**Background**

Spraying contractors and pilot schools treat small fields that tractors can't enter. They need a battery-driven six-rotor crop-spraying drone that one person can carry out, fill and fly. Trainees will land it hard and break arms. We sell it to these users through farm dealers, who do the repairs. We are a plastics moulder with die casting and drilling jigs. Our tools for hollow parts can't hold metal inserts, and assembly is by hand.

**Goals**

- Carry 10 L (10 kg) of liquid, fly for 10 minutes from a full take-off, and be able to spray the tank empty in that time, at up to 3.5 bar.
- Weigh no more than 21 kg ready to fly without liquid.
- Give a peak thrust of at least 1.7 times the full take-off weight.
- Be made ready to fly or to travel, and have its packs changed, without tools.
- Let a dealer replace a broken arm with hand tools, without drilling or gluing.

**Constraints**

- Volume: 2,000 a year.
- With rotors turning, it fits in a circle of 2.3 m. For transport it stands in a 1.1 m square, under a cover 800 mm high.
- It runs on two packs that customers already own: 82 x 200 x 68 mm, 2.6 kg, 22.2 V, 21 Ah, 15 C, with QS10 plugs.
- Full, it stands on a 15 degree slope in any direction and survives a landing at three times its weight.
- An electrical fault in one arm must not stop the other rotors.
- The filling opening is at least 75 mm wide, for pouring from a can.
- It works outdoors in rain, sun, dust and spray liquid, up to 40 °C.
- Airframe, tank and spray parts, without motors, packs and avionics, should cost us no more than €600.

The designer's answer:

**What ten litres asks of the rotors**

I plan for 18 kg empty and 28 kg full. Each rotor then carries 28 x 9.81 / 6 = 46 N in hover. I design each arm for 116 N, 2.5 times that.

The rotors are 24 inch: 2 x (29 + 276) = 610 mm. They stand at radius 702, so neighbouring discs are 92 mm apart and the tips sweep a circle of 2 x (702 + 305) = 2,014 mm.

Ideal hover power is about 370 W a rotor. With a rotor efficiency of 0.65, which I assume, the shaft needs 1.3 N m at 4,300 rpm. The bought 150 rpm/V motor gives 1.7 N m lasting and 3.3 at peak, so it drives the propeller directly. A circlip under the lower of its two 6800 bearings takes the lift.

**Getting two metres into a pickup**

| Choice | Option | At the brief's limits | Result |
|---|---|---|---|
| Rotor | 18 inch | 98 A x 610/457 = 131 A; ten minutes take 21.8 Ah of 21 | no |
| | 30 inch | discs 7 mm apart in a 2.3 m circle | no |
| | 24 inch | 98 A; ten minutes take 16.3 Ah | chosen |
| Stowing | arms up | 625 + 376 = 1,001 mm high | no |
| | arms down | nozzle rods reach in among pump and hoses | no |
| | arms sideways | about 940 x 890 mm | chosen |
| Lock | toggle latch | 44 N m over 44 mm = 1 kN, on one side only | no |
| | screwed sleeve on a cone | closes all round | chosen |
| Packs | parallel | arm peak of 104 A, on 60 A plugs | no |
| | series, 44.4 V | 52 A, held to 45 A | chosen |
| Tubes | steel, same sizes | 2.15 kg becomes 6.25 kg; 22 kg in all | no |
| | carbon | lighter, but strains the €600 | no |
| | aluminium | 2.15 kg | chosen |

**A joint shut by hand, with leads through it**

Each arm folds 114 degrees about a vertical M5 screw, 27 mm beside its axis. That leaves the middle open. A bushing with a 19 mm bore passes the arm's power plug, whose diagonal is 17.6 mm.

At 116 N the joint bends with 116 x 0.376 = 44 N m. Two half-shells form a 44 mm cone, and a ribbed M40 x 3 sleeve draws them together. Just over six turns take it off its thread, and it then slides clear. It has 4.5 mm of take-up for wear, and an O-ring drags in it so that it does not shake loose. Rubber washers in the fork hold the folded arm by friction.

If the cone gives no friction, the outer wall of the swinging hinge's knuckle may see 103 MPa at 116 N. Hot, moist nylon bears about 85, so this hinge is die-cast in A380, which yields at about 160 MPa. It weighs 88 g instead of 45, which adds 0.26 kg for the six.

The blades swing on 12 mm bushes held at both ends. At 6,000 rpm I estimate a pull of 2.24 kN. Beside the eye the section is 20 x 5.2 + 8 x 5.8 = 150 mm², so the mean stress is 15 MPa. It is about three times that at the hole's edge, or 45 of the 85 above; creep and fatigue are still to be worked out and spin-tested.

**Arms that come out again**

The inner tube is pushed through drilled bores in four bulkheads, and a bridge with two screws presses it down. One screw from below sets it upright. Bonding it into the body would be simpler, but a broken arm would then cost a body.

The tube is 40 x 1.5. At the bridge it carries 116 x 0.567 = 66 N m, or 39 MPa. The outer tube is 30 x 1.5 and carries 38 MPa at the hinge's mouth.

**Legs that straddle the tank**

I take the full centre of mass as no higher than 500 mm. A 15 degree slope moves its line 134 mm sideways. Legs straight down from the same sockets would put the skids 97 mm out, tip at 11 degrees and run through the tank. Leaning out 21.5 degrees, they put the skids about 300 mm out at the tail and more at the nose.

At three times the weight each leg takes 206 N, of which 206 x sin 21.5° = 75 N bends it. Over 569 mm that is 43 N m, or 115 MPa in a 20 x 1.5 tube.

The tank hangs between the legs on four clamps, so the legs need no holes there. The packs lie on it, under the body, and lift over a lip 10 mm high to slide out at the tail.

**Liquid and current**

A bought 5 L/min diaphragm pump feeds four size 01 nozzles under the side and front arms, about 1.6 L/min together. Hoses are 10, 8 and 6 mm in push-in fittings. The 8 mm hoses have slack for the fold.

Each arm has its own 60 A fuse, soldered to the distribution board, and no fuse is common to all rotors. A blown fuse costs a new board. A loose coil inside each inner tube gives the leads their slack. Pump, meter and radar share one sealed plug under the body.

**Pieces**

| Pieces | Material | Process and what it asks |
|---|---|---|
| Centre body | PA6-GF30 | one moulding parted at its web; arm bores drilled in a jig |
| Fixed hinges, sleeves, leg sockets, tees, tank mounts | PA6-GF30 | moulded with draft; tube seats drilled, threads turned |
| Blades | PA6-GF30 | moulded; eye reamed |
| Canopy, radar housing | ASA | moulded |
| Swinging hinges, motor mounts, covers, root clamps | aluminium A380 | die-cast; mostly 1.5 to 3 degrees of draft; the hinges' tube seats drilled, threads turned |
| Arm tubes, legs, skids, rods | aluminium 6061-T6 | sawn, jig-drilled, anodised |
| Hubs; hub plates | aluminium 6061-T6 | milled; stamped |
| Blade bushes | stainless 303 | turned |
| Tank | HDPE | rotation-moulded; loose pins form closed pockets for inserts melted in later |
| Necks; caps | HDPE; PP | moulded, threads turned; necks spin-welded |
| Battery tray | aluminium 5052 | laser-cut and bent |
| Collars, bungs, clips | EPDM | pressed |

Motors, controllers, avionics, pump, meter, nozzles, fittings and screws are bought.

**Building and repairing it**

Inserts, grommets, the tank's socket and the board go into the body first. Each arm is built whole on the bench, pushed in, pegged, clamped and plugged. Leg sockets, legs and the equipped tank follow, then skids, hoses, avionics, canopy, propellers and, last, the packs. With the packs in first, a motor could start under the fitter's hands.

To change an arm, the dealer first unplugs the packs, for the same reason. He then lifts canopy and deck, unplugs the leads and hose, and takes out three screws at the root. On the arm that carries the satellite antenna he also moves its clamp to the new tube.

**Check against the brief**

- 10 L: about 12 L inside by estimate; to be tested by filling.
- 10 minutes: 16.3 of 21 Ah at the planned 28 kg, 16.5 with the 0.26 kg that the cast hinges add; to be tested in flight.
- Tank sprayed empty in one flight: about 6 minutes at 3 bar; to be tested.
- 3.5 bar: within the ratings of pump (3.5), meter (8), hoses and fittings (10 bar); to be tested at 42 V, at which the craft lands. A pump that wants 44 V could fall short before that, so we specify ours for 40 to 60 V.
- 21 kg: 18.3 kg estimated, with the cast hinges; to be weighed.
- Thrust 1.7 times the weight: 46 x (6,000/4,300)² = 89 N a rotor, 1.9 times; to be tested.
- Ready, stowed and packs changed without tools: met; sleeves, blades, hook-and-loop straps and plugs all work by hand.
- Arm replaced with hand tools: met; only screws, plugs and a push-in hose are undone.
- 2.3 m circle: met, 2,014 mm.
- 1.1 m square: met, about 940 x 890 mm.
- 800 mm high: met, 727 mm.
- Customers' packs: met; the two lie in a bay of 184 x 202 mm and give 315 A for our 272.
- 15 degree slope: met; the line moves 134 mm, and the skids reach about 230 mm fore and aft and 300 mm sideways.
- Landing at three times the weight: the leg tubes see 115 of about 240 MPa if all four share it, but 230 on one skid, which leaves too little to spare, so they need a 2 mm wall (186 MPa), not in the model yet; sockets, tees, tank clamps and body bosses to be tested.
- Fault in one arm: each arm has its own fuse; that it blows before the packs' own protection trips is to be tested. The packs are in series, so a pack fault still stops everything. A chafed arm could also put 50 V on the flight controller by its throttle lead; those leads need isolators, which have yet to be drawn.
- 75 mm opening: met, 88 mm inside the strainer's rim.
- Rain, sun, dust, spray and 40 °C: to be tested.
- €600: not costed, which must be done before release. Aluminium tubes, a one-piece body and six like arms serve it.
- 2,000 a year: about 8 a working day; the hours of drilling and hand assembly are to be worked out.
- Carried, filled and flown by one person: to be tried.

Weak spots that stay open:

- If the cone gives no friction, the swinging hinge's knuckle has only 160 / 103 = 1.55 times the strength it needs at 116 N. It needs a load test first. The fixed hinge's nylon fork then takes the same 44 N m, or 1.1 kN a cheek: about 84 MPa at the hole's edge, against 85. It must be thicker or cast too.
- The root clamp holds the tube down with about 1.6 kN x 41 mm = 66 N m. Hover asks 28. A motor's full peak would ask 71 and could open the joint slightly. The 45 A limit below, against 16 A in hover, holds a rotor on full packs (50.4 V) to 46 x (45 x 50.4 / (16 x 44.4))^(2/3) = 100 N, which asks 100 x 0.608 = 61. That the screws keep their 1.6 kN in hot, moist nylon is to be tested. A loss of 8% would use up the margin, so they need spring washers, which the model lacks.
- With all motors at peak the craft would draw 314 A, and the packs give 315. We therefore set each controller, also in spare arms, to a limit of 45 A, or 6 x 45 + 2 = 272 A in all; 1.9 times the weight takes 98 x (6,000/4,300)³ = 266 A.
- The 8 mm hoses have as little as 8 mm to spare during the fold; if a trial fold pulls one, it must be cut longer.
- A craft carried on its side needs a strap round its arms, or an arm can swing out at the carrier. We supply one with each craft, of 25 mm webbing with a cam buckle. It is 4 m long, as the stowed craft measures at most 2 x (940 + 890) = 3,660 mm round. It is still missing from the model.
- The warp of the centre body is unknown until the first mouldings.

Still open:

- Release waits for the load test of the swinging hinge and the test of the root clamp.
- It waits for the costing, and for what the model still lacks: a stronger fixed hinge, leg tubes with a 2 mm wall, isolators in the throttle leads, spring washers on the root clamps and the carrying strap.
- It waits for a sample of the pump too, which must give 3.5 bar at 42 V and have the feet that the tank's inserts are placed to suit.

design.py (build123d, millimetres) builds the pieces and their assembly, and ends with product, the parts list, where each made piece names the folder of its shop programs. Its other words: bodies: what moves as one, the first standing still; joins: how the copies of a body hold; joints: a tree, each at 0 in the pose drawn; stops: copies that meet at the end of a range; cables: drawn only; order: each copy with the way it comes from, and how far; show: about six seconds of the product at work; slings: cloth or cord fast to two bodies; carries: the load of its use; yearly: how many are made in a year; spec: the ratings, loads, sizes and flows of such a product; drives: what moves each axis; tools: tool points with their payload; balances: it walks, flies, swims or balances. Part 1 of 5:

FILE: design.py
"""Agro Drone MK1: a six-rotor crop sprayer with folding arms and a 10 L tank. The nose points to -y."""
import math

from build123d import *


# ---- Layout. An arm's frame lies on the craft's axis at the height of the tubes, with x along the arm.
ARM_Z = 625
ROTOR_R = 702
ARM_ANGLES = (0, 60, 120, 180, 240, 300)
HANDS = (-1, 1, -1, 1, -1, 1)  # 1: the rotor turns anticlockwise from above
PROP_ANGLES = (105, 135, 23, 78, 167, 12)
SPRAY_ARMS = (0, 3, 4, 5)  # the side and front arms carry nozzles
MAST_ARM = 3
DRAFT = 0.6  # mouldings
CAST_OUT, CAST_IN, CAST_HINGE = 2, 3, 1.5  # draft of die castings, outside and inside, and of the swinging hinge
M3_CLEAR, M3_LOOSE, M4_CLOSE, M4_CLEAR, M5_LOOSE = 3.4, 4.1, 4.1, 4.5, 6
PITCH = {3: 0.5, 4: 0.7, 5: 0.8, 6: 1}
INSERT_D = 4  # the seat of an M3 heat-set insert
PEG_L, PEG_INSERT = 6, 4  # an inner tube is located by M3 screws in inserts, whose tips end flush with its bore and leave that smooth for the leads
RIVET_D, RIVET_HOLE, RIVET_GRIP = 3.2, 3.3, 4.1  # ISO 15977
CLAMP_BITE = 0.04  # a split clamp is so much tighter a side than its tube
DRILL_POINT = 118
PILOT_29, PILOT_42 = 2.3, 3.4  # for thread-forming screws of 2.9 and 4.2

# ---- Centre body
BODY_FLAT, BODY_FACE = 163, 34  # distance and half width of the faces that the arms leave
BODY_NOTCH = 156
BODY_END, BODY_END_HALF = 172, 40
BODY_TOP, BODY_RIM, BODY_BOTTOM = 28, 31.5, -36  # the wall rises over the ribs, into the canopy's lip
BODY_WALL, BODY_WEB, BODY_RIB = 3.2, 2.4, 2.2
BODY_FILLET = BODY_WEB / 2  # in the corners between walls, web, ribs and bosses
WELL, WELL_WALL, WELL_FLOOR, WELL_ROUND = 80, 3, 3, 6  # the bay of the distribution board
ROOT_CLAMP_X, ROOT_CLAMP_W, ROOT_CLAMP_H, ROOT_CLAMP_Y = 135, 9, 12, 26  # a bridge that two screws draw down presses each inner tube into its bulkheads
ROOT_CLAMP_GAP, ROOT_CLAMP_FOOT, ROOT_CLAMP_WALL = 1, 14, 2.4  # its take-up, the half width of its foot, and its wall
RING_RIBS = (110, ROOT_CLAMP_X)
BULKHEADS, BULKHEAD = (96, 110, 128, 146), 4  # the walls that carry each inner tube
TROUGH_WALL, TROUGH_STOCK = 2.7, 0.3  # each trough is cored so much under its drilled size
TROUGH_NEST = BULKHEADS[0] - BULKHEAD  # the drill's full diameter ends here; the nest of the tube's end is cored clear
ROOT_PEG_X, ROOT_PEG_HOLE = 119, 3.2  # one screw from below sets the arm upright
LEAD_HOLE, WIRE_HOLE = 24, 9  # each passes its lead's plug
MAIN_LEAD, ARM_LEAD, SIGNAL_LEAD, GROMMET_HOLE = 8, 8, 2, 12
TANK_SOCKET_Y, TANK_SOCKET_D = 65, 17  # SP17, M17 x 1
CANOPY_SCREW_R, CANOPY_SEAT, CANOPY_POST = BULKHEADS[-1], 38, 10  # a screw over each arm's root
DECK_SCREWS = [(x, y) for x in (-84, 84) for y in (-48.5, 48.5)]
BOARD_SCREWS = [(x, y) for x in (-39, 39) for y in (-22.5, 22.5)]
BOARD_Z, BOARD_T, BOARD_FLAT, BOARD_CORNER = -8, 2, 55, 57
TERMINALS = ((-16, -14), (16, -14))  # plus and minus
TERMINAL_W, TERMINAL_H, TERMINAL_PITCH, TERMINAL_HOLE = 13, 9, 2.54, 1.6  # brass blocks under the board, each on 25 pins
LUG_T, LUG_REACH, LUG_DROP, LUG_WASHER = 2.5, 13.5, 12.5, 1.5
GROMMETS = [(x, y + LUG_REACH) for x, y in TERMINALS]
XT60_R, XT60_PINS, XT30_PINS, PIN_HOLE = 47, 7.2, 5, 2.7  # Amass XT60PW and XT30U
XT60_W, XT60_H, XT60_L = 15.6, 8.2, 16  # Amass XT60
XT30_AT, XT30_H = ((0, -44), (0, 44)), 17  # for the power module and the pump
FUSE, FUSE_R = (12, 8, 5), 36  # one behind each arm's socket
ANTENNAS = ((-15, 150), (15, 150))
SMA_D, SMA_PITCH = 6.35, 0.706  # 1/4-36 UNS
BAR_SCREWS = ((-15, -20), (15, -20))  # x and z on the body's front
FLUTES, FLUTE_PITCH, FLUTE = 5, 8, (4, 6, 0.8)  # in the lower edge under each arm: width, height and depth

# ---- Canopy: the rim follows the body; above it, levels of (height, half width, front, rear)
SEAL_FREE, SEAL_T, SEAL_W, SEAL_INSET = 3, 2, 3, 0.2  # high as bought and as squeezed, wide, and in from the body's edge
CANOPY_WALL, CANOPY_LAP, CANOPY_SKIRT = 2.2, 2.4, 44
CANOPY_LAND, CANOPY_EDGE, LIP_PLAY, LIP_ROUND = BODY_RIM + SEAL_T, 29, 0.45, 4  # its land presses the seal, and its lip hangs over the body's wall
CANOPY_LEVELS = ((50, 141, 152, 152), (57, 111, 136, 136), (68, 71, 112, 116), (77, 56, 76, 88), (80, 42, 46, 62))
CANOPY_ROUND = 10
CANOPY_FILLET, CANOPY_ROOT_FILLET, CANOPY_WELL_FILLET, REBATE_FILLET = 1.5, 1, 0.5, 0.5  # under the roof, round the screw wells and over the lip, in the wells, and behind the lip
CREASES, CREASE_W, CREASE_H = (((30, -138), (62, -44)), ((62, -38), (48, 128)), ((66, -46), (112, -62)), ((64, 40), (116, 54))), 3, 0.8  # on each side, beside the spine and out over the wings
DECK_X, DECK_Y, DECK_T = 186, 124, 2
DECK_WINDOW, DECK_WINDOW_Y = (60, 12), 48

# ---- Arms
INNER_D, OUTER_D, INNER_WALL, OUTER_WALL = 40, 30, 1.5, 1.5
SLIP, MOULDED_SLIP, GLUE_GAP = 0.2, 0.25, 0.1  # play of a drawn tube in a drilled, a moulded and a glued socket
LEAD_IN = 0.6  # at the mouth of a drilled socket
GRIP = 0.02  # a push-in socket is so much tighter a side than its hose or plug
STRETCH = 0.975  # the bore of a rubber ring, against its tube
INNER_FROM = WELL + WELL_WALL + 1
PEG_SEAT = INNER_D / 2 - INNER_WALL + PEG_L  # from the tube's axis to the heads of its locating screws
BUNG_L, BUNG_SIGNAL_Z, BUNG_SLIT = 6, 7, 1  # a slit rubber bung seals each inner tube round its leads; the bore squeezes the slit shut
COLLAR_D, COLLAR_L, COLLAR_RIBS = 57, 22, 30
PIVOT_R, PIVOT_Y, FOLD = 326, 27, 114.15
# along the arm from the pivot
SOCKET_FROM, SOCKET_FLOOR, SOCKET_TO, SOCKET_D = -56, -15, -5, 46
SOCKET_SCREWS, SOCKET_ANGLES, SOCKET_BOSS = (-46, -22), (0, 90, 180, 270), 11  # two screws in each side, and a round boss between the lower two
HINGE_BORE = 22  # for the arm's leads
GUIDE_BORE, GUIDE_HEAD, GUIDE_PANEL, GUIDE_L, GUIDE_SLIT = 19, (25, 1.6), 2.8, 5.5, 3  # a slit snap bushing with rounded lips lines it in both halves
FORK_R, FORK_GAP, FORK_OUT = 8, 35.8, 43.2
FORK_BRACE, FORK_FILLET = 30, 2.5  # each cheek's back slopes down onto the socket, and its front is blended into the tongue
PIVOT_WASHER, PIVOT_SQUEEZE = (13, 5.3, 1.5), 0.35  # hard rubber washers, bonded to the knuckle, whose friction keeps an arm where it is put
KNUCKLE_R, KNUCKLE_H = 6.5, FORK_GAP - 2 * (PIVOT_WASHER[2] - PIVOT_SQUEEZE)
LOCK_GROOVES = ((15, 24), (27.5, 31), (34.5, 42))  # they core out the swinging half of the cone
RIVET_X, RIVET_ANGLES = sum(LOCK_GROOVES[-1]) / 2, (-40, 40)  # two rivets in the last groove clock and keep the outer tube
LOCK_D, LOCK_TAPER, TONGUE_TO = 44, 4, 46  # the split cone that the sleeve draws shut
LOCK_THREAD_D, FINE_PITCH, LOCK_TURNS = 40, 3, 8  # M40 x 3; the tank's caps have the same pitch
BARREL_FROM, BARREL_FLOOR, BARREL_D = 9.5, 14, 35
SLEEVE_FROM, SLEEVE_L, SLEEVE_D, SLEEVE_RIBS = 24, 50, 49, 24
SLEEVE_TAKE_UP = 4.5  # it can be screwed so much further on a cone that is small or worn
DRAG_RING_X, DRAG_CORD, DRAG_BORE = 49, 3.5, 40.8  # an O-ring on the barrel drags in the sleeve, so that it does not shake loose
OUTER_HOSE_CLIP, INNER_HOSE_CLIP, HOSE_CLIP_W = 538, 225, 5
MAST_R, MAST_D, MAST_WALL, MAST_TOP = 200, 10, 1, 94
MAST_FOOT_W, MAST_SOCKET = 14, 42
PUCK_D, PUCK_H = 62, 14

# ---- Motor pods, about the motor's axis at the height of the tube
POD_D, POD_TOP, POD_BOTTOM, POD_WALL = 76, 20, -15, 2.2
POD_NECK, POD_TUBE_END, POD_NECK_D = -85, -39, 35
POD_NOSE, POD_NOSE_W, POD_BROW = 43, 44, 6
CLAMP_SCREWS = [(x, y) for x in (-79, -70) for y in (-19.5, 19.5)]
CLAMP_GAP, CLAMP_LUG = 0.5, 7.5  # each side of the split
POD_PEG_X, POD_PEG_D = -50, 4  # a peg in each half enters the tube and sets the motor upright
COVER_SCREWS = ((21, -26), (21, 26))
DRAINS = ((-31, 3), (28, 3))  # for the rain that comes in through the motor
FIN_PITCH, FIN_H = 6, 4
GATE_PAD = 15  # a flat for the die's gate
LENS_W, LENS_H, LENS_X, LENS_OUT = 34, 12, 38.5, 8
LENS_FILLET, LENS_FLANGE, LENS_FLANGE_FILLET = 0.8, 1.5, 0.5
LAMP_BOARD = (37, 12, 1.6)
PHASE_X, PHASE_WIRE, PHASE_PITCH, PHASE_PLUG_X = -26, 3.5, 5.2, 2
PHASE_SLOT, POD_ROOF = (10.5, 24), 2.8  # the slot passes the motor's plug, and a grommet shuts it
PHASE_SLIT = 0.6  # the grommet is slit for the wires, and so much wider than the slot, which squeezes it shut
MOTOR_D, MOTOR_H, MOTOR_BASE = 74, 30, 6
STATOR_D, STATOR_H, STATOR_Z, SLOTS, POLES = 62, 18, 7.5, 24, 28  # a 6218 outrunner
MOTOR_PCD, PROP_PCD, SHAFT_D = 36, 17, 10
BEARING_D, BEARING_W, BEARING_Z = 19, 5, (0, 17.5)  # 6800
BEARING_SLIP, BEARING_LEAD_IN = 0.024, 0.4  # the upper outer ring slides into its seat and is bonded there

# ---- Propellers, 24 x 8 inch
BLADE_PIVOT, ROOT_R, ROOT_T = 29, 16, 5.2
EYE_D, EYE_H = 20, 11  # a boss round the pivot, with which the root bears twice the blade's pull at 6,000 rpm
HUB_L, HUB_W, HUB_H, HUB_BOSS = 84, 26, 21.5, 24
WASHER_T, WASHER_D, BUSH_D, PLATE_T = 0.5, 20, 12, 2
WAVE_D, WAVE_BORE, WAVE_T, WAVE_GAP = 18, 12.2, 0.2, 0.8  # a wave washer under each blade, 1.38 high when free, sets its friction
SPIGOT_D, SPIGOT_SEAT = 7, 1.5  # each bush is let into hub and plate, and bears its blade in double shear
BUSH_L = WAVE_GAP + EYE_H + 2 * WASHER_T  # the screw clamps the bush solid between hub and plate
HUB_T = HUB_H - BUSH_L
# from the pivot, leading edge, trailing edge, thickness, pitch angle
BLADE_ROWS = ((14, 15.5, -15.5, 5, 0), (21, 15.2, -15.7, 5, 2), (29, 15.2, -18, 4.8, 7), (38, 15.8, -24, 4.5, 13.5), (49, 17.5, -33, 4.5, 18),
              (61, 19, -38, 4.4, 19), (77, 19, -37.5, 4.2, 17), (97, 18.5, -35, 3.9, 14.5), (122, 17.5, -32, 3.6, 12), (147, 16, -28.5, 3.3, 10.5),
              (172, 14.5, -25, 3, 9), (197, 13, -21.5, 2.7, 8), (222, 11.5, -18, 2.4, 7.5), (244, 10, -15, 2.1, 7), (259, 8.5, -12.5, 1.9, 6.5),
              (270, 6.5, -10.5, 1.7, 6), (276, 3.5, -8.5, 1.5, 6))
AEROFOIL = ((0, 0), (0.08, 0.62), (0.3, 1), (0.6, 0.78), (0.85, 0.32), (1, 0))  # part of the chord, part of the thickness
BLADE_LAND, BLADE_CAMBER = 0.9, 0.04

# ---- Nozzles, down from the pad under the pod
ROD_X, ROD_PAD_Z, ROD_LEAN = -6, -20, 5
ROD_D, ROD_WALL, ROD_FROM, ROD_TO = 16, 1.5, 22, 173
ROD_FLANGE, ROD_FLANGE_T, ROD_PCD, ROD_SOCKET_D, ROD_SOCKET = 36, 4, 28, 21, 54
ROD_FILLET, ROD_FLOOR, ROD_SCREW_SEAT = 1.2, 2.5, 5.9
ROD_STOPS, ROD_STOP_W, ROD_STOP_H = 4, 1.6, 1.4  # the rod stands on pads, clear of the fillet in its socket
ROD_INLET, ROD_INLET_ANGLE, UNION_BACK = 70, 50, 54  # where and how steeply the hose runs into the rod
NOZZLE_TOP, VALVE_Z, NOZZLE_SEAT, NOZZLE_TIP = 156, 190, 224, 238
KNOB_X, KNOB_THREAD, KNOB_DEPTH = 17, 19, 11
NOZZLE_SCREW_Z, NOZZLE_BOSS = 164, 11.5  # a screw through the nozzle's socket enters the rod
FAN_SKEW = 5  # every flat fan lies across the flight path, skewed so that neighbours pass each other

# ---- Landing gear. Each side is one plane, leaning out and running inward toward the tail.
LEG_D, LEG_WALL = 20, 1.5
LEG_LEAN, SKID_TOE = 21.5, 6
GEAR_X, GEAR_Y, LEG_HALF = 97, -5, 75
SKID_L, SKID_SHIFT, SKID_SLEEVE_D, SKID_SLEEVE_L = 470, -15, 30, 95
LEG_SOCKET_D, LEG_SOCKET_L, LEG_STOP, LEG_SCREW = 26, 48, 12, 32
LEG_FLANGE, LEG_FLANGE_T = (36, 50), 4.5
LEG_RIB_X = 9.5  # the long ribs over each socket lie inside its screws
LEG_FLANGE_SCREWS = [(x, y) for x in (-11, 11) for y in (-18, 18)]
TEE_D, TEE_L, TEE_H, TEE_STOP, TEE_SCREW = 26, 44, 46, 13, 32
BOLT_FLAT = 12.2  # sockets and tees have flats for their through bolts
LEG_CORE = LEG_D - 0.2  # their seats for a leg are cored small and drilled to size, and the leg is bonded in
GEAR_L = (ARM_Z + BODY_BOTTOM - SKID_SLEEVE_D / 2) / math.cos(math.radians(LEG_LEAN))
MOUNT_AT, MOUNT_D, MOUNT_L, TANK_GAP = 178, 27, 36, 19  # the tank mounts, down the leg; the tank's side from the leg's axis
MOUNT_BOLT, MOUNT_EAR, MOUNT_SPLIT = 16, 9, 0.6  # two bolts beside the leg draw a cap onto it, across a gap

# ---- Tank and what it carries, in the craft's frame
TANK_WALL, TANK_ROUND = 3, 10
TANK_DECK, TANK_SHOULDER, TANK_LUGS, TANK_GIRTH, TANK_FLOOR = 440, 450, 464, 382, 266
TANK_NOSE, TANK_TAIL, TANK_BAY = -262, 138, 92
TANK_LUG_Y = ((-150, -48), (18, 104))
TANK_SUMP, TANK_SUMP_Y = 52, (-62, 0)
TANK_RECESS, TANK_RECESS_Y, TANK_RECESS_Z = 8, (-36, 8), 398  # in each side, between the lugs
GROOVE_R, GROOVE_DEPTH, GROOVE_ENDS = 16, 3, ((0, 352), (24, 308))  # one stiffens each side of the belly: y and z of its ends
TANK_CHIN, TANK_HEEL = 338, 366  # heights of the floor at nose and tail
NECK_Y, NECK_D, NECK_H, NECK_BORE = -195, 110, 34, 92  # M110 x 3
OUTLET_Y, OUTLET_D, OUTLET_H, OUTLET_BORE = -30, 42, 40, 24  # M42 x 3
SPOUT_WALL, SPOUT_STEP, SPOUT_THREAD = 4.5, 2.5, 14  # neck and outlet are spin-welded into the tank
WELD_BITE, WELD_DROP = 0.5, 2.5  # a shear joint: the spigot is so much larger a side than its hole, and melts so far in, until its shoulder seats
WELD_PLAY, WELD_PILOT, FLASH_TRAP = 0.25, 2, 1  # a pilot under the spigot centres it, and a groove in the shoulder takes the flash
STRAINER_D, STRAINER_T = 96, 1  # its rim lies in the neck, under the gasket
NECK_FOOT, OUTLET_FOOT = TANK_SHOULDER + WELD_DROP, TANK_FLOOR - WELD_DROP  # both necks are drawn as they stand in the welder, before they sink
NECK_TOP, OUTLET_Z = NECK_FOOT + NECK_H, OUTLET_FOOT - OUTLET_H
GASKET_SHEET, GASKET_T, GASKET_SEAT = 3, 2, 0.5  # closed-cell sponge as cut, as squeezed, and the depth of its recess
CAP_D, CAP_H, CAP_WALL, CAP_LOBES = 118.5, 27, 3, 12
VENT_D, VENT_H, VENT_HOLE = 26, 3, 8
TETHER_W, TETHER_T, TETHER_RING = 14, 2.5, 9
TETHER_BOW, TETHER_EYE, STUD_D, STUD_H = (17, 9), 22, 12, 2.8  # the strap bows out and up, and its eye turns on a stud of the cap
BEAD_Z, BEAD = TETHER_RING + 0.3, 2.5  # the bead on a neck, against which the tether's ring is pushed on
OUTLET_CAP_D, OUTLET_CAP_H, RELIEF = 49, 23, 2 * FINE_PITCH
PORT_D, PORT_PITCH = 13.16, 1.337  # G1/4, ISO 228
INSERT_FLANGE, INSERT_FLOOR = 2, 1.5  # the inserts stand so far out of the tank, and what is screwed on bears on them
INSERT_BITE, INSERT_SPARE = 0.4, 1.5  # a pocket is so much smaller across than its insert's knurl, and so much deeper, for the melt
RADAR_SCREW_SLOT, PUMP_SCREW_SLOT, TRAY_SCREW_SLOT = (5, M3_CLEAR), (6.5, M4_CLEAR), (8, M4_CLEAR)  # slots take up the scatter of the tank's shrinkage
TRAY_X, TRAY_Y, TRAY_T = 180, (-124, 114), 2
TRAY_SCREWS = [(x, y) for x in (-60, 60) for y in (-116, 104)]
TRAY_SLOT, TRAY_SLOT_PITCH = (52, 6), 18
TRAY_LIP_W, TRAY_LIP_H, TRAY_RELIEF, PACK_PLAY = 90, 12, 3, 1  # a lip at each end keeps the packs
PACK, PACK_Y = (82, 200, 68), -8
STRAP_Y, STRAP_W, STRAP_T = (-72, 48), 20, 1.2
RADAR_Z = 388
RADAR_OUTLINE = ((-55, -43), (55, -43), (69, -2), (62, 24), (36, 37), (-36, 37), (-62, 24), (-69, -2))
RADAR_RIDGE, RADAR_BROW, RADAR_CHIN, RADAR_WALL = 32, 12, 22, 2  # depths from the tank's nose
RADAR_FILLET, RADAR_ROOT_FILLET = 1, 0.5  # inside: between its walls, and at the roots of ribs and wells
RADAR_BOX, RADAR_AT, RADAR_TILT = (54, 32, 10), (-8, 21), 10  # the module looks so far up, and level in forward flight
RADAR_SCREWS = [(s * x, z) for x, z in ((25, 18), (37, -7), (36, -33)) for s in (-1, 1)]
PUMP_Y, PUMP_FEET = 68, [(x, y) for x in (-32, 32) for y in (-26, 26)]
BAR_W, BAR_H, BAR_D, BAR_Z, BAR_LAMP = 100, 44, 22, -4, 34
MAIN_HOSE, ARM_HOSE, ROD_HOSE = 10, 8, 6
HOSE_BORE = {MAIN_HOSE: 6.5, ARM_HOSE: 5, ROD_HOSE: 4}

# ---- Bought fasteners: head diameter, head height, key
CAP_HEADS = {3: (5.5, 3, 2.5), 4: (7, 4, 3), 5: (8.5, 5, 4), 6: (10, 6, 5)}
BUTTON_HEADS = {3: (5.7, 1.65, 2), 4: (7.6, 2.2, 2.5), 5: (9.5, 2.75, 3), 6: (10.5, 3.3, 4)}
PAN_HEADS = {2.9: (5.5, 2.4), 4.2: (8, 3.5)}

UP, DOWN = Vector(0, 0, 1), Vector(0, 0, -1)
ON = (Align.CENTER, Align.CENTER, Align.MIN)
CUT, KEEP = Mode.SUBTRACT, Mode.INTERSECT


# ---------------------------------------------------------------- Features
def sin(angle):
    return math.sin(math.radians(angle))


def cos(angle):
    return math.cos(math.radians(angle))


def lean(depth, angle=DRAFT):
    """How far a face at that angle runs off over that depth."""
    return abs(depth) * math.tan(math.radians(angle))


def polar(r, angle):
    return r * cos(angle), r * sin(angle)


def bolt_circle(d, count=4, start=45):
    return [polar(d / 2, start + 360 * k / count) for k in range(count)]


def radial(points):
    """Each point of a pattern, with its angle from the pattern's middle."""
    x0, y0 = (sum(values) / len(points) for values in zip(*points))
    return [(x, y, round(math.degrees(math.atan2(y - y0, x - x0))) % 180) for x, y in points]


def oblong(x0, x1, y0, y1):
    return [(x0, y0), (x1, y0), (x1, y1), (x0, y1)]


def facing(at, along):
    """A place whose z points along that way."""
    return Plane(origin=at, z_dir=along).location


def point(place, *at):
    return (place * Pos(*at)).position


def way(place, *along):
    return point(place, *along) - place.position


def inset(points, step):
    """An anticlockwise outline with each side moved inward."""
    moved = []
    for a, b, c in zip(points[-1:] + points[:-1], points, points[1:] + points[:1]):
        before, after = (UP.cross(Vector(*q) - Vector(*p)).normalized() for p, q in ((a, b), (b, c)))
        moved.append(tuple(Vector(*b) + (before + after) * (step / (1 + before.dot(after))))[:2])
    return moved


def outline(points, plane=Plane.XY, radius=0):
    """A sketch through points, with its corners rounded."""
    with BuildSketch() as sketch:
        Polygon(*points, align=None)
        if radius:
            fillet(sketch.vertices(), radius)
    return plane * sketch.sketch.face()


def drafted(points, z0, z1, draft=DRAFT, radius=0, plane=Plane.XY):
    """An outline at z0, extruded to z1 and narrowing by the draft."""
    step = lean(z1 - z0, draft)
    near, far = [(*p, z0) for p in points], [(*p, z1) for p in inset(points, step)]
    if not radius:
        sides = [[near[k - 1], near[k], far[k], far[k - 1]] for k in range(len(points))]
        return plane * Solid(Shell([Face(Wire.make_polygon(corners)) for corners in (near, far, *sides)])).fix()
    wide, z, rise = (points, z0, z1 - z0) if draft > 0 else (inset(points, step), z1, z0 - z1)
    if rise < 0:
        wide = [(x, -y) for x, y in reversed(wide)]
    return plane.offset(z) * (Rot(180 * (rise < 0), 0, 0) * Solid.extrude_taper(outline(wide, radius=radius), UP * abs(rise), abs(draft)))


def turned(profile, axis=Axis.Z, angle=360):
    """A profile of (radius, place along the axis), revolved. About x, a part turn starts at +z and passes -y."""
    points = profile if axis == Axis.Z else [(x, r) for r, x in profile]
    return Solid.revolve(outline(list(points), Plane.XZ), angle, axis)


def half_round(profile, side):
    """The upper (1) or lower (-1) half of a profile revolved about x."""
    return Rot(-90 * side, 0, 0) * turned(profile, Axis.X, 180)


def peg(at, along, d, length, draft=0.0):
    """A round boss or hole from a point, narrowing by the draft."""
    plane = Plane(origin=at, z_dir=along)
    return Solid.make_cone(d / 2, d / 2 - lean(length, draft), length, plane) if draft else Solid.make_cylinder(d / 2, length, plane)


def corners(shape):
    """The edges that stand out of a shape, where its faces turn by more than 20 degrees."""
    sides = {}
    for face in shape.faces():
        for edge in face.edges():
            sides.setdefault(edge, []).append((face.normal_at(edge @ 0.5), edge % 0.5))
    return [edge for edge, pair in sides.items() if len(pair) == 2 and pair[0][0].cross(pair[1][0]).dot(pair[0][1]) > sin(20)]


def level(edge, *heights):
    """Whether an edge lies at one of those heights."""
    return any(all(abs((edge @ t).Z - z) < 0.01 for t in (0, 0.5)) for z in heights)


def eased(core, radius, *mouths):
    """A core that leaves a fillet in each corner of its pocket; mouths are the heights at which it is open."""
    return core.fillet(radius, [edge for edge in corners(core) if not level(edge, *mouths)])


def hole(at, along, d, depth, **more):
    """A drilled hole, as the jig takes it; depth is that of the full diameter."""
    return dict(at=list(at), along=list(along), d=d, depth=depth, **more)


def tapped(at, along, size, length, through=False):
    return hole(at, along, size - PITCH[size], length + 3 * PITCH[size], tap=size, tap_depth=length + PITCH[size] * through)


def drill(holes):
    """Cuts drilled and tapped holes in the piece that is being built."""
    bits = []
    for h in holes:
        r, depth = h["d"] / 2, h["depth"]
        sink = h.get("countersink", 0) / 2
        mouth = [(sink, 0), (r, sink - r)] if sink else [(r, 0)]
        thread = [(h["tap"] / 2, 0), (h["tap"] / 2, h["tap_depth"]), (r, h["tap_depth"])] if "tap" in h else mouth
        bits.append(facing(h["at"], h["along"]) * turned([(0, 0), *thread, (r, depth), (0, depth + lean(r, 90 - DRILL_POINT / 2))]))
    if bits:
        add(bits, mode=CUT)


def fluted(d, depth, count):
    """The outline of a ribbed grip."""
    return [polar(d / 2 - drop, 360 * (k + part) / count) for k in range(count) for part, drop in ((-0.22, 0), (0.22, 0), (0.35, depth), (0.65, depth))]


def tube(d, wall, length, holes=()):
    """A sawn tube along z."""
    with BuildPart() as piece:
        with BuildSketch():
            Circle(d / 2)
            Circle(d / 2 - wall, mode=CUT)
        extrude(amount=length)
        drill(holes)
    return piece.part


def cross_hole(d, z, angle, bore):
    """A hole through both walls of a tube along z."""
    return hole((*polar(d / 2, angle), z), (*polar(-1, angle), 0), bore, d + 2)


def wall_hole(d, z, angle, bore, **more):
    """A hole through one wall of a tube along z."""
    return hole((*polar(d / 2, angle), z), (*polar(-1, angle), 0), bore, d / 4, **more)


def tube_socket(at, along, d, depth):
    """The drilled seat of a tube, with a lead-in."""
    return hole(at, along, d + SLIP, depth, countersink=d + SLIP + 2 * LEAD_IN)


# ---------------------------------------------------------------- Frames
ALONG_X = Rot(0, 90, 0) * Rot(0, 0, 90)  # lays a piece's z along x, with its x along y and its y up
FLIP = Rot(180, 0, 0)
CENTRE = Pos(0, 0, ARM_Z)
ARMS = [CENTRE * Rot(0, 0, angle) for angle in ARM_ANGLES]
HINGES = [arm * Pos(PIVOT_R, 0, 0) for arm in ARMS]
PODS = [arm * Pos(ROTOR_R, 0, 0) for arm in ARMS]
MOTORS = [pod * Pos(0, 0, POD_TOP) for pod in PODS]
ROTORS = [motor * Rot(0, 0, stands - angle) for motor, stands, angle in zip(MOTORS, PROP_ANGLES, ARM_ANGLES)]
HUBS = [rotor * Pos(0, 0, MOTOR_H) for rotor in ROTORS]
BLADE_SEATS = [hub * Rot(0, 0, half) * Pos(BLADE_PIVOT, 0, HUB_T) for hub in HUBS for half in (0, 180)]
ROD_PAD = Pos(ROD_X, 0, ROD_PAD_Z) * Rot(0, -ROD_LEAN, 0) * FLIP  # z runs down the rod
RODS = [PODS[k] * ROD_PAD for k in SPRAY_ARMS]
# A side of the gear: x outward, level; and its plane: x outward, z up the legs
SIDES = [Pos(s * GEAR_X, GEAR_Y, ARM_Z + BODY_BOTTOM) * Rot(0, 0, s * SKID_TOE + 90 - 90 * s) for s in (1, -1)]
LEANING = Rot(0, -LEG_LEAN, 0)
LEG_SEATS = [side * Pos(0, y, 0) for side in SIDES for y in (-LEG_HALF, LEG_HALF)]
LEGS = [seat * LEANING for seat in LEG_SEATS]


# ---------------------------------------------------------------- Centre body
def body_plan():
    """Six arm faces, a blunt nose and tail, and four shallow corners between the arms."""
    points = []
    for angle in ARM_ANGLES:
        points += [tuple(point(Rot(0, 0, angle), BODY_FLAT, y, 0))[:2] for y in (-BODY_FACE, BODY_FACE)]
        between = angle + 30
        if between % 180 == 90:
            points += [tuple(point(Rot(0, 0, between), BODY_END, y, 0))[:2] for y in (-BODY_END_HALF, BODY_END_HALF)]
        else:
            points.append(polar(BODY_NOTCH, between))
    return points


def twelve_sided(across):
    return [polar(across / cos(15), 15 + 30 * k) for k in range(12)]


def well_wall(z):
    """The outside of the board's well, from the web to height z."""
    wall = drafted(twelve_sided(WELL + WELL_WALL + lean(BODY_BOTTOM)), 0, z)
    return eased(wall, WELL_ROUND, 0, z) if z < 0 else wall


def well_room():
    with BuildPart() as room:
        add(drafted(twelve_sided(WELL), BODY_BOTTOM + WELL_FLOOR, BODY_TOP, -DRAFT))
        add([boss(p, 6.6, BODY_BOTTOM + 1, BOARD_Z) for p in BOARD_SCREWS], mode=CUT)
    return eased(room.solid(), BODY_FILLET, BODY_TOP)


def canopy_post():
    """It rises from an arm's outer bulkhead."""
    return boss((CANOPY_SCREW_R, 0), CANOPY_POST, -INNER_D / 2 - 1, BODY_TOP)


def trough_section(plane, r):
    """A round floor and two drafted sides, up to the body's rim."""
    y, z = polar(r, -DRAFT)
    top = y + lean(BODY_RIM - z)
    with BuildSketch() as section:
        with BuildLine():
            ThreePointArc((-y, z), (0, -r), (y, z))
            Polyline((y, z), (top, BODY_RIM), (-top, BODY_RIM), (-y, z))
        make_face()
    return plane * section.sketch.face()


def trough_slice(x0, x1):
    """All that lies between two drafted walls across a trough."""
    run = lean(BODY_TOP - BODY_WEB / 2)
    return drafted(oblong(x0 - run, x1 + run, -INNER_D, INNER_D), BODY_TOP, -TROUGH_R)


def arm_bays():
    """The open bays between the bulkheads of one arm."""
    start, r = WELL + WELL_WALL, (INNER_D + SLIP) / 2
    ends = [start + 3, *(x + s * BULKHEAD / 2 for x in BULKHEADS for s in (-1, 1)), BODY_FLAT - BODY_WALL]
    with BuildPart() as bays:
        extrude(trough_section(Plane.YZ.offset(WELL), r - TROUGH_STOCK), BODY_FLAT - WELL, dir=(1, 0, 0))
        with BuildPart(mode=KEEP):
            add([trough_slice(x0, x1) for x0, x1 in zip(ends[::2], ends[1::2])])
        add(canopy_post(), mode=CUT)
    wall = Plane(origin=(start, 0, 0), x_dir=(0, 1, 0), z_dir=(cos(DRAFT), 0, sin(DRAFT)))
    with BuildPart() as nest:
        extrude(trough_section(wall, r + SLIP), BULKHEADS[0] - start, dir=wall.z_dir)
        fillet(nest.faces().sort_by(Axis.X)[0].edges().sort_by(Axis.Z)[:3], BODY_FILLET)
        add(trough_slice(WELL, TROUGH_NEST + 0.4), mode=KEEP)
    first, *rest = (eased(bay, BODY_FILLET, BODY_TOP) for bay in bays.solids().sort_by(Axis.X))
    return [first + nest.part, *rest]


def rib(a, b, z, thick=BODY_RIB, draft=DRAFT):
    """A rib from the body's web to height z."""
    run = Vector(*b) - Vector(*a)
    return drafted(oblong(0, run.length, -thick / 2, thick / 2), 0, z, draft, plane=Plane(origin=a, x_dir=run, z_dir=UP))


def boss(at, d, z0, z1):
    """A round boss from z0 to z1."""
    return peg((*at, z0), (0, 0, z1 - z0), d, abs(z1 - z0), DRAFT)


def post(at, across, z0, z1):
    """An eight-sided core."""
    return Pos(*at) * drafted(bolt_circle(across / cos(22.5), 8, 22.5), z0, z1)


def pilot(at, d, z0, z1):
    """A round pilot for a thread-forming screw; beyond the screw's tip the core runs on, so that the boss doesn't sink."""
    return peg((*at, z0), (0, 0, z1 - z0), d, 4 * d) + post(at, 0.9 * d, z0, z1)


LEG_BOSSES = [[tuple(point(seat, x, y, 0))[:2] for x, y in LEG_FLANGE_SCREWS] for seat in LEG_SEATS]
NOTCH_ANGLES, END_ANGLES = (30, 150, 210, 330), (90, 270)
END_RIB_ANGLES = [angle + s * 11 for angle in END_ANGLES for s in (-1, 1)]
TROUGH_R = INNER_D / 2 + SLIP + TROUGH_WALL
ROOT_CLAMP_SCREWS = [(ROOT_CLAMP_X, s * ROOT_CLAMP_Y) for s in (-1, 1)]
CANOPY_SCREWS = [polar(CANOPY_SCREW_R, angle) for angle in ARM_ANGLES]
FRONT_WIRE, TAIL_WIRE = (7.5, -BODY_END, 10), (7.5, BODY_END, 10)
MAST_WALL_FROM, MAST_WALL_TO = Vector(*polar(BODY_NOTCH, 150)), Vector(-BODY_FLAT, BODY_FACE)
MAST_WIRE_WAY = tuple(UP.cross(MAST_WALL_TO - MAST_WALL_FROM).normalized())
MAST_WIRE = tuple((MAST_WALL_FROM + MAST_WALL_TO) / 2 + UP * 14 + Vector(MAST_WIRE_WAY) * lean(14))
BODY_HOLES = [
    *[tube_socket((*polar(BODY_FLAT, a), 0), (*polar(-1, a), 0), INNER_D, BODY_FLAT - TROUGH_NEST) for a in ARM_ANGLES],
    *[hole((*polar(INNER_FROM + 8, a), 0), (*polar(-1, a), 0), LEAD_HOLE, 14) for a in ARM_ANGLES],
    *[hole((*polar(ROOT_PEG_X, a), -PEG_SEAT), UP, INSERT_D, PEG_L) for a in ARM_ANGLES],
    *[hole((x, -BODY_END, z), (0, 1, 0), PILOT_29, 12) for x, z in BAR_SCREWS],
    hole(FRONT_WIRE, (0, 1, 0), WIRE_HOLE, 5), hole(TAIL_WIRE, (0, -1, 0), WIRE_HOLE, 5),
    hole(Vector(MAST_WIRE) - Vector(MAST_WIRE_WAY), MAST_WIRE_WAY, WIRE_HOLE, 8),
]


def upper_ribs():
    """Over the web: the sides of the arms' troughs, ring ribs, spokes, and the bosses for root clamps and deck."""
    ribs = all_round(drafted(oblong(WELL + 1, BODY_FLAT - 1, -TROUGH_R, TROUGH_R), 0, BODY_TOP))
    ribs += [drafted(twelve_sided(r + BODY_RIB / 2), 0, BODY_TOP) - drafted(twelve_sided(r - BODY_RIB / 2), 0, BODY_TOP, -DRAFT) for r in RING_RIBS]
    ribs += [rib(polar(WELL + 1, angle), polar(BODY_NOTCH - 2, angle), BODY_TOP) for angle in NOTCH_ANGLES]
    ribs += [rib(polar(WELL + 1, angle), polar(BODY_END - 2, angle), BODY_TOP) for angle in END_ANGLES]
    ribs += [rib(polar(RING_RIBS[0] + 2, angle), polar(BODY_END + 1, angle), BODY_TOP) for angle in END_RIB_ANGLES]
    return ribs + [boss(p, 6.6, 0, BODY_TOP) for p in DECK_SCREWS] + [copy for p in ROOT_CLAMP_SCREWS for copy in all_round(boss(p, 9, 0, BODY_TOP))]


def lower_ribs():
    """Under the web: the troughs' floors, ribs to nose and tail, a buttress in each shallow corner, and a frame of ribs and four bosses for each leg socket."""
    ribs = all_round(half_round([(0, WELL - 1), (TROUGH_R, WELL - 1), (TROUGH_R, BODY_FLAT - 1), (0, BODY_FLAT - 1)], -1))
    ribs += all_round(peg((ROOT_PEG_X, 0, -PEG_SEAT), UP, 2 * INSERT_D, PEG_L, -5))
    ribs += [rib(polar(WELL, angle), polar(BODY_END + 1, angle), BODY_BOTTOM) for angle in END_RIB_ANGLES]
    ribs += [rib(polar(BODY_NOTCH - 8, angle), polar(BODY_NOTCH - 2, angle), BODY_BOTTOM) for angle in NOTCH_ANGLES]
    for seat, bosses in zip(LEG_SEATS, LEG_BOSSES):
        a, b, c, d = (tuple(point(seat, math.copysign(LEG_RIB_X, x), y, 0))[:2] for x, y in LEG_FLANGE_SCREWS)
        ribs += [*(rib(p, q, BODY_BOTTOM, 2.6) for p, q in ((a, b), (b, d), (d, c), (c, a))), *(boss(p, 9, 0, BODY_BOTTOM) for p in bosses)]
    for x, y in (LEG_BOSSES[0][2], LEG_BOSSES[3][3]):  # the outer front bosses run square into the wall
        ribs.append(rib((x, y), (x + math.copysign(4.4, x), y - 2.3), BODY_BOTTOM, 8.4))
    return ribs + [rib((x, 2 - BODY_END), (x, 10 - BODY_END), z - 8, 5.4) for x, z in BAR_SCREWS]


def body_pockets(z, ribs):
    """The pockets between wall, well and ribs, from the web to height z."""
    with BuildPart() as pockets:
        add(drafted(inset(body_plan(), BODY_WALL), math.copysign(BODY_WEB / 2, z), z, -DRAFT))
        add([well_wall(z), *ribs], mode=CUT)
    return [eased(pocket, BODY_FILLET, z) for pocket in pockets.solids()]


def rim_room():
    """Inside the wall, over the ribs."""
    return eased(drafted(inset(body_plan(), BODY_WALL - lean(BODY_TOP - BODY_WEB / 2)), BODY_TOP, BODY_RIM, -DRAFT), BODY_FILLET, BODY_TOP, BODY_RIM)


def all_round(shape):
    return [Rot(0, 0, angle) * shape for angle in ARM_ANGLES]


def canopy_post_cores():
    return all_round(post((CANOPY_SCREW_R, 0), 5.4, -TROUGH_R - 1, CANOPY_SEAT - 8 - BODY_WEB))


def body_flutes():
    wide, high, deep = FLUTE
    face, places = BODY_FLAT - lean(BODY_BOTTOM), [FLUTE_PITCH * (k - FLUTES // 2) for k in range(FLUTES)]
    return [flute for y in places for flute in all_round(drafted(oblong(face - deep, face + 2, y - wide / 2, y + wide / 2), BODY_BOTTOM, BODY_BOTTOM + high, 2))]


def make_centre_body(drilled=True):
    with BuildPart() as body:
        add([drafted(body_plan(), 0, z) for z in (BODY_RIM, BODY_BOTTOM)])
        add(rim_room(), mode=CUT)
        add([*body_pockets(BODY_TOP, upper_ribs()), *body_pockets(BODY_BOTTOM, lower_ribs()), *(copy for bay in arm_bays() for copy in all_round(bay)), well_room(), *body_flutes()], mode=CUT)
        add([peg((*p, BODY_TOP), UP, CANOPY_POST - 2 * lean(BODY_TOP + INNER_D / 2 + 1), CANOPY_SEAT - BODY_TOP, 1) for p in CANOPY_SCREWS])  # the posts' heads
        add([*(peg((*p, CANOPY_SEAT), DOWN, INSERT_D, 8) for p in CANOPY_SCREWS), *canopy_post_cores(),  # cored holes for inserts, screws, grommets, socket and antennas
             *(pilot(p, PILOT_29, BOARD_Z, BODY_BOTTOM + WELL_FLOOR + 1) for p in BOARD_SCREWS), *(pilot(p, PILOT_29, BODY_TOP, 3) for p in DECK_SCREWS),
             *(pilot(p, PILOT_42, BODY_BOTTOM, -1) for bosses in LEG_BOSSES for p in bosses), *(core for p in ROOT_CLAMP_SCREWS for core in all_round(pilot(p, PILOT_42, BODY_TOP, 3))),
             *(peg((*p, BODY_BOTTOM), UP, GROMMET_HOLE, WELL_FLOOR) for p in GROMMETS), peg((0, TANK_SOCKET_Y, BODY_BOTTOM), UP, TANK_SOCKET_D + MOULDED_SLIP, WELL_FLOOR),
             *(peg((*p, -BODY_WEB), UP, SMA_D + 0.25, 2 * BODY_WEB) for p in ANTENNAS)], mode=CUT)
        if drilled:
            drill(BODY_HOLES)
    return body.part


def canopy_form(under=0.0):
    """The canopy's outside, or the face that lies so far under it: a skirt, wings over the arms, shoulders and a raised spine."""
    plan = body_plan()
    lip = [(CANOPY_LAND - 1, under + 0.3)] if under else [(CANOPY_EDGE, -CANOPY_LAP), (CANOPY_LAND + 1.2, 0.1 - CANOPY_LAP), (CANOPY_LAND + 3, 0.4)]
    levels = [(z, inset(plan, step)) for z, step in (*lip, (CANOPY_SKIRT - under, under + 0.6))]
    for k, (z, half, front, rear) in enumerate(CANOPY_LEVELS):
        points = []
        for x, y in plan:
            angle = math.degrees(math.atan2(y, x))
            full = 2 / (2 + 0.25 * k)
            points.append((math.copysign(abs(cos(angle)) ** full, x) * (half - under / 3), math.copysign(abs(sin(angle)) ** full, y) * ((front if y < 0 else rear) - under / 3)))
        levels.append((z - under, points))
    return Solid.make_loft([outline(points, Plane.XY.offset(z), CANOPY_ROUND if z >= CANOPY_SKIRT - under else LIP_ROUND).outer_wire() for z, points in levels], ruled=True)


def canopy_room():
    with BuildPart() as room:
        add(canopy_form(CANOPY_WALL))
        fillet([edge for edge in room.edges() if level(edge, CANOPY_SKIRT - CANOPY_WALL)], CANOPY_FILLET)
        add([peg((*p, CANOPY_SEAT), UP, 11.4, 20, -3) for p in CANOPY_SCREWS], mode=CUT)  # the screw wells
        fillet([edge for edge in corners(room.part) if any(math.dist(tuple(edge @ 0.5)[:2], p) < 7 for p in CANOPY_SCREWS)], CANOPY_ROOT_FILLET)
        add(eased(drafted(inset(body_plan(), -LIP_PLAY), CANOPY_EDGE - 1, CANOPY_LAND, 1.5, LIP_ROUND), REBATE_FILLET, CANOPY_EDGE - 1))  # the rebate for the body's wall and the seal
    return room.part


def canopy_wells():
    return [eased(peg((*p, CANOPY_SEAT + 2.5), UP, 8.2, 18, -3), CANOPY_WELL_FILLET) + peg((*p, CANOPY_SEAT), UP, M3_LOOSE, 4) for p in CANOPY_SCREWS]


def canopy_creases():
    skin, lines = canopy_form(-CREASE_H), [[(s * x, y) for x, y in line] for line in CREASES for s in (-1, 1)]
    return [skin & (Pos(0, 0, CANOPY_SKIRT + 2) * rib(a, b, CANOPY_SKIRT, CREASE_W)) for a, b in lines]


def make_canopy():
    with BuildPart() as canopy:
        add(canopy_form())
        fillet([edge for edge in canopy.edges() if level(edge, CANOPY_LAND + 3)], CANOPY_ROOT_FILLET)
        add(canopy_creases())
        add([canopy_room(), *canopy_wells()], mode=CUT)
    return canopy.part


def make_canopy_seal():
    with BuildPart() as seal:
        extrude(outline(inset(body_plan(), SEAL_INSET), radius=LIP_ROUND), SEAL_FREE, dir=UP)
        extrude(outline(inset(body_plan(), SEAL_INSET + SEAL_W), radius=LIP_ROUND), SEAL_FREE, dir=UP, mode=CUT)
    return seal.part


DECK_ROUND = 10

def make_deck():
    with BuildPart() as deck:
        with BuildSketch():
            RectangleRounded(DECK_X, DECK_Y, DECK_ROUND)
            with Locations((0, -DECK_WINDOW_Y), (0, DECK_WINDOW_Y)):
                SlotOverall(*DECK_WINDOW, mode=CUT)
            with Locations(*DECK_SCREWS):
                Circle(M3_CLEAR / 2, mode=CUT)
        extrude(amount=DECK_T)
    return deck.part


def board_plan():
    """A side toward each arm, with the corners cut off."""
    half = (BOARD_CORNER - BOARD_FLAT * cos(30)) / sin(30)
    return [tuple(point(Rot(0, 0, a), BOARD_FLAT, y, 0))[:2] for a in ARM_ANGLES for y in (-half, half)]


TERMINAL_PINS = [(i * TERMINAL_PITCH, j * TERMINAL_PITCH) for i in range(-2, 3) for j in range(-2, 3)]


def make_distribution_board():
    with BuildPart() as board:
        extrude(outline(board_plan()), BOARD_T, dir=UP)
        with Locations(*BOARD_SCREWS):
            Hole(3.2 / 2)
        with Locations(*TERMINALS), Locations(*TERMINAL_PINS):
            Hole(TERMINAL_HOLE / 2)
        with PolarLocations(XT60_R, len(ARM_ANGLES)), GridLocations(0, XT60_PINS, 1, 2):
            Hole(PIN_HOLE / 2)
        with Locations(*XT30_AT), GridLocations(XT30_PINS, 0, 2, 1):
            Hole(PIN_HOLE / 2)
    return board.part


# ---------------------------------------------------------------- Arms
INNER_L = PIVOT_R + SOCKET_FLOOR - INNER_FROM
INNER_HOLES = [wall_hole(INNER_D, ROOT_PEG_X - INNER_FROM, -90, ROOT_PEG_HOLE), *(wall_hole(INNER_D, PIVOT_R + x - INNER_FROM, angle, M3_CLEAR) for x in SOCKET_SCREWS for angle in SOCKET_ANGLES)]
OUTER_L = ROTOR_R + POD_TUBE_END - PIVOT_R - BARREL_FLOOR
OUTER_HOLES = [*(wall_hole(OUTER_D, RIVET_X - BARREL_FLOOR, angle, RIVET_HOLE) for angle in RIVET_ANGLES), cross_hole(OUTER_D, OUTER_L + POD_PEG_X - POD_TUBE_END, 90, POD_PEG_D + 0.1)]


def make_inner_tube():
    return tube(INNER_D, INNER_WALL, INNER_L, INNER_HOLES)


def make_outer_tube():
    return tube(OUTER_D, OUTER_WALL, OUTER_L, OUTER_HOLES)


ROOT_CLAMP_Z = BODY_TOP + ROOT_CLAMP_GAP
ROOT_CLAMP_TOP = ROOT_CLAMP_Z + ROOT_CLAMP_H


def root_clamp_holes():
    return [peg((0, y, ROOT_CLAMP_TOP), DOWN, M4_CLEAR, ROOT_CLAMP_H, -CAST_IN) for _, y in ROOT_CLAMP_SCREWS]


def make_root_clamp():
    """A bridge across an arm's trough, with the tube along x through the origin; two cheeks under it bear on the tube."""
    half, inner, end = ROOT_CLAMP_W / 2, ROOT_CLAMP_W / 2 - ROOT_CLAMP_WALL, ROOT_CLAMP_Y + 5
    with BuildPart() as clamp:
        add(drafted(oblong(-half, half, -end, end), ROOT_CLAMP_Z, ROOT_CLAMP_TOP, 1.5, 3))
        add(drafted(oblong(-half, half, -ROOT_CLAMP_FOOT, ROOT_CLAMP_FOOT), ROOT_CLAMP_Z, INNER_D / 4, 1.5, 1.5))
        add(peg((-half, 0, 0), (1, 0, 0), INNER_D - 2 * CLAMP_BITE, ROOT_CLAMP_W), mode=CUT)
        add([drafted(oblong(-inner, inner, -reach, reach), z0, z1, CAST_IN, 1) for reach, z0, z1 in  # cored from both sides
             ((ROOT_CLAMP_Y - 5, ROOT_CLAMP_TOP, ROOT_CLAMP_Z + 3), (ROOT_CLAMP_FOOT - 3, INNER_D / 2 - 4, ROOT_CLAMP_Z - 1))], mode=CUT)
        add(root_clamp_holes(), mode=CUT)
    return clamp.part


PLUG_Z = BOARD_Z + BOARD_T + XT60_H / 2


def make_lead_bung():
    """It is slipped over an arm's leads from the side, behind their plugs, and pushed into the inner tube."""
    r = (INNER_D / 2 - INNER_WALL) / STRETCH
    with BuildPart() as bung:
        add(turned([(0, 0), (r, 0), (r, BUNG_L - 2), (r - 1, BUNG_L), (r - 3, BUNG_L), (r - 3.5, BUNG_L / 2), (0, BUNG_L / 2)]))
        for z, d in ((PLUG_Z, ARM_LEAD), (BUNG_SIGNAL_Z, SIGNAL_LEAD)):
            add(peg((0, z, 0), UP, d + 4, BUNG_L, 5))
            with Locations((0, z)):
                Hole(STRETCH * d / 2)
        extrude(outline(oblong(-BUNG_SLIT / 2, BUNG_SLIT / 2, PLUG_Z, INNER_D)), BUNG_L, dir=UP, mode=CUT)
    return bung.part


def make_root_collar():
    with BuildPart() as collar:
        add(drafted(fluted(COLLAR_D, 1, COLLAR_RIBS), 0, COLLAR_L - 4))
        add(turned([(0, 0), (COLLAR_D / 2 - 1.6, 0), (COLLAR_D / 2 - 1.6, COLLAR_L - 3), (COLLAR_D / 2 - 4, COLLAR_L), (0, COLLAR_L)]))
        Hole(STRETCH * INNER_D / 2)
        add(turned([(22, 0), (25, 0), (24.6, COLLAR_L - 4), (22.3, COLLAR_L - 4)]), mode=CUT)  # cored from behind
    return collar.part


def cone_r(x):
    """The radius of the lock's cone at that distance from the pivot."""
    return LOCK_D / 2 - lean(x - SLEEVE_FROM, LOCK_TAPER)


def lock_shell(start):
    """One half of the cone that the lock sleeve draws shut."""
    bore, nose = BARREL_D / 2 + 0.15, cone_r(TONGUE_TO - 1.2)
    return [(bore, start), (LOCK_D / 2, start), (LOCK_D / 2, SLEEVE_FROM), (nose, TONGUE_TO - 1.2), (nose - 1, TONGUE_TO - 0.2), (bore, TONGUE_TO)]


def socket_core():
    """The cored bore of the fixed hinge, which is drilled to size."""
    r = INNER_D / 2 - 0.4
    return turned([(0, SOCKET_FROM), (r, SOCKET_FROM), (r - lean(SOCKET_FLOOR - SOCKET_FROM), SOCKET_FLOOR), (r - 0.8, SOCKET_FLOOR + 0.5), (r - 1, SOCKET_TO - 2.6),
                   (HINGE_BORE / 2 + 0.1, SOCKET_TO - 2.5), (HINGE_BORE / 2, SOCKET_TO + 1), (0, SOCKET_TO + 1)], Axis.X)


SOCKET_PEGS = [facing((x, *polar(PEG_SEAT, angle)), (0, *polar(1, angle))) for x in SOCKET_SCREWS for angle in SOCKET_ANGLES]
FIXED_HINGE_HOLES = [tube_socket((SOCKET_FROM, 0, 0), (1, 0, 0), INNER_D, SOCKET_FLOOR - SOCKET_FROM),
                     *(hole(seat.position, way(seat, 0, 0, -1), INSERT_D, PEG_L) for seat in SOCKET_PEGS),
                     hole((0, PIVOT_Y, FORK_OUT / 2 + 0.5), DOWN, 5.1, FORK_OUT + 3)]


def make_fixed_hinge(drilled=True):
    r, tip = SOCKET_D / 2, PIVOT_Y + FORK_R
    root, (back, up) = FORK_R + lean(PIVOT_Y), polar(FORK_R, 180 - FORK_BRACE)
    heel, toe = back - lean(PIVOT_Y + up, FORK_BRACE), root + 2 * FORK_FILLET
    with BuildPart() as hinge:
        add(turned([(0, SOCKET_FROM), (r + 0.8, SOCKET_FROM), (r + 0.8, SOCKET_FROM + 3), (r, SOCKET_FROM + 4), (r, SOCKET_FLOOR + 1), (LOCK_D / 2, SOCKET_FLOOR + 4), (LOCK_D / 2, 0), (0, 0)], Axis.X))
        with Locations(Pos(SOCKET_TO, 0, 0) * Rot(0, 0, 1)):  # the bulkhead's face, with draft
            Box(20, 60, 60, align=(Align.MIN, Align.CENTER, Align.CENTER), mode=CUT)
        add(turned(lock_shell(SOCKET_TO - 1), Axis.X, 180))  # the tongue
        with BuildPart() as fork:
            with BuildSketch() as plan:
                Polygon((heel, -1), (toe, -1), (toe, 0), (root, 0), (FORK_R, PIVOT_Y), (back, PIVOT_Y + up), (heel, 0), align=None)
                fillet(plan.vertices().sort_by_distance((root, 0, 0))[0], FORK_FILLET)
                with Locations((0, PIVOT_Y)):
                    Circle(FORK_R)
            extrude(amount=FORK_OUT, both=True)
            with BuildPart(mode=KEEP):
                for s in (-1, 1):  # the cheeks run on from the tongue's edges
                    cheek = [(0, FORK_GAP / 2 - lean(PIVOT_Y)), (tip, FORK_GAP / 2 + lean(FORK_R)), (tip, FORK_OUT / 2 - lean(FORK_R)), (0, FORK_OUT / 2 + lean(PIVOT_Y))]
                    extrude(outline([(y, s * z) for y, z in cheek], Plane.YZ), 40, both=True)
            for s in (-1, 1):  # a lead-in for the washers
                z = FORK_GAP / 2 - lean(FORK_R)
                ramp = outline([(FORK_R - 1.4, s * z), (FORK_R + 1, s * (z + 1.3)), (FORK_R + 1, s * (z - 1)), (FORK_R - 1.4, s * (z - 1))], Plane.XZ.offset(FORK_R - PIVOT_Y))
                add(Solid.extrude(ramp, (0, tip, s * lean(tip))), mode=CUT)
        add([*(seat * peg((0, 0, 0), DOWN, 2 * INSERT_D, PEG_L, -5) for seat in SOCKET_PEGS), peg((sum(SOCKET_SCREWS) / 2, 0, -r - 1), UP, SOCKET_BOSS, PEG_L, -5)])
        add(socket_core(), mode=CUT)
        if drilled:
            drill(FIXED_HINGE_HOLES)
    return hinge.part
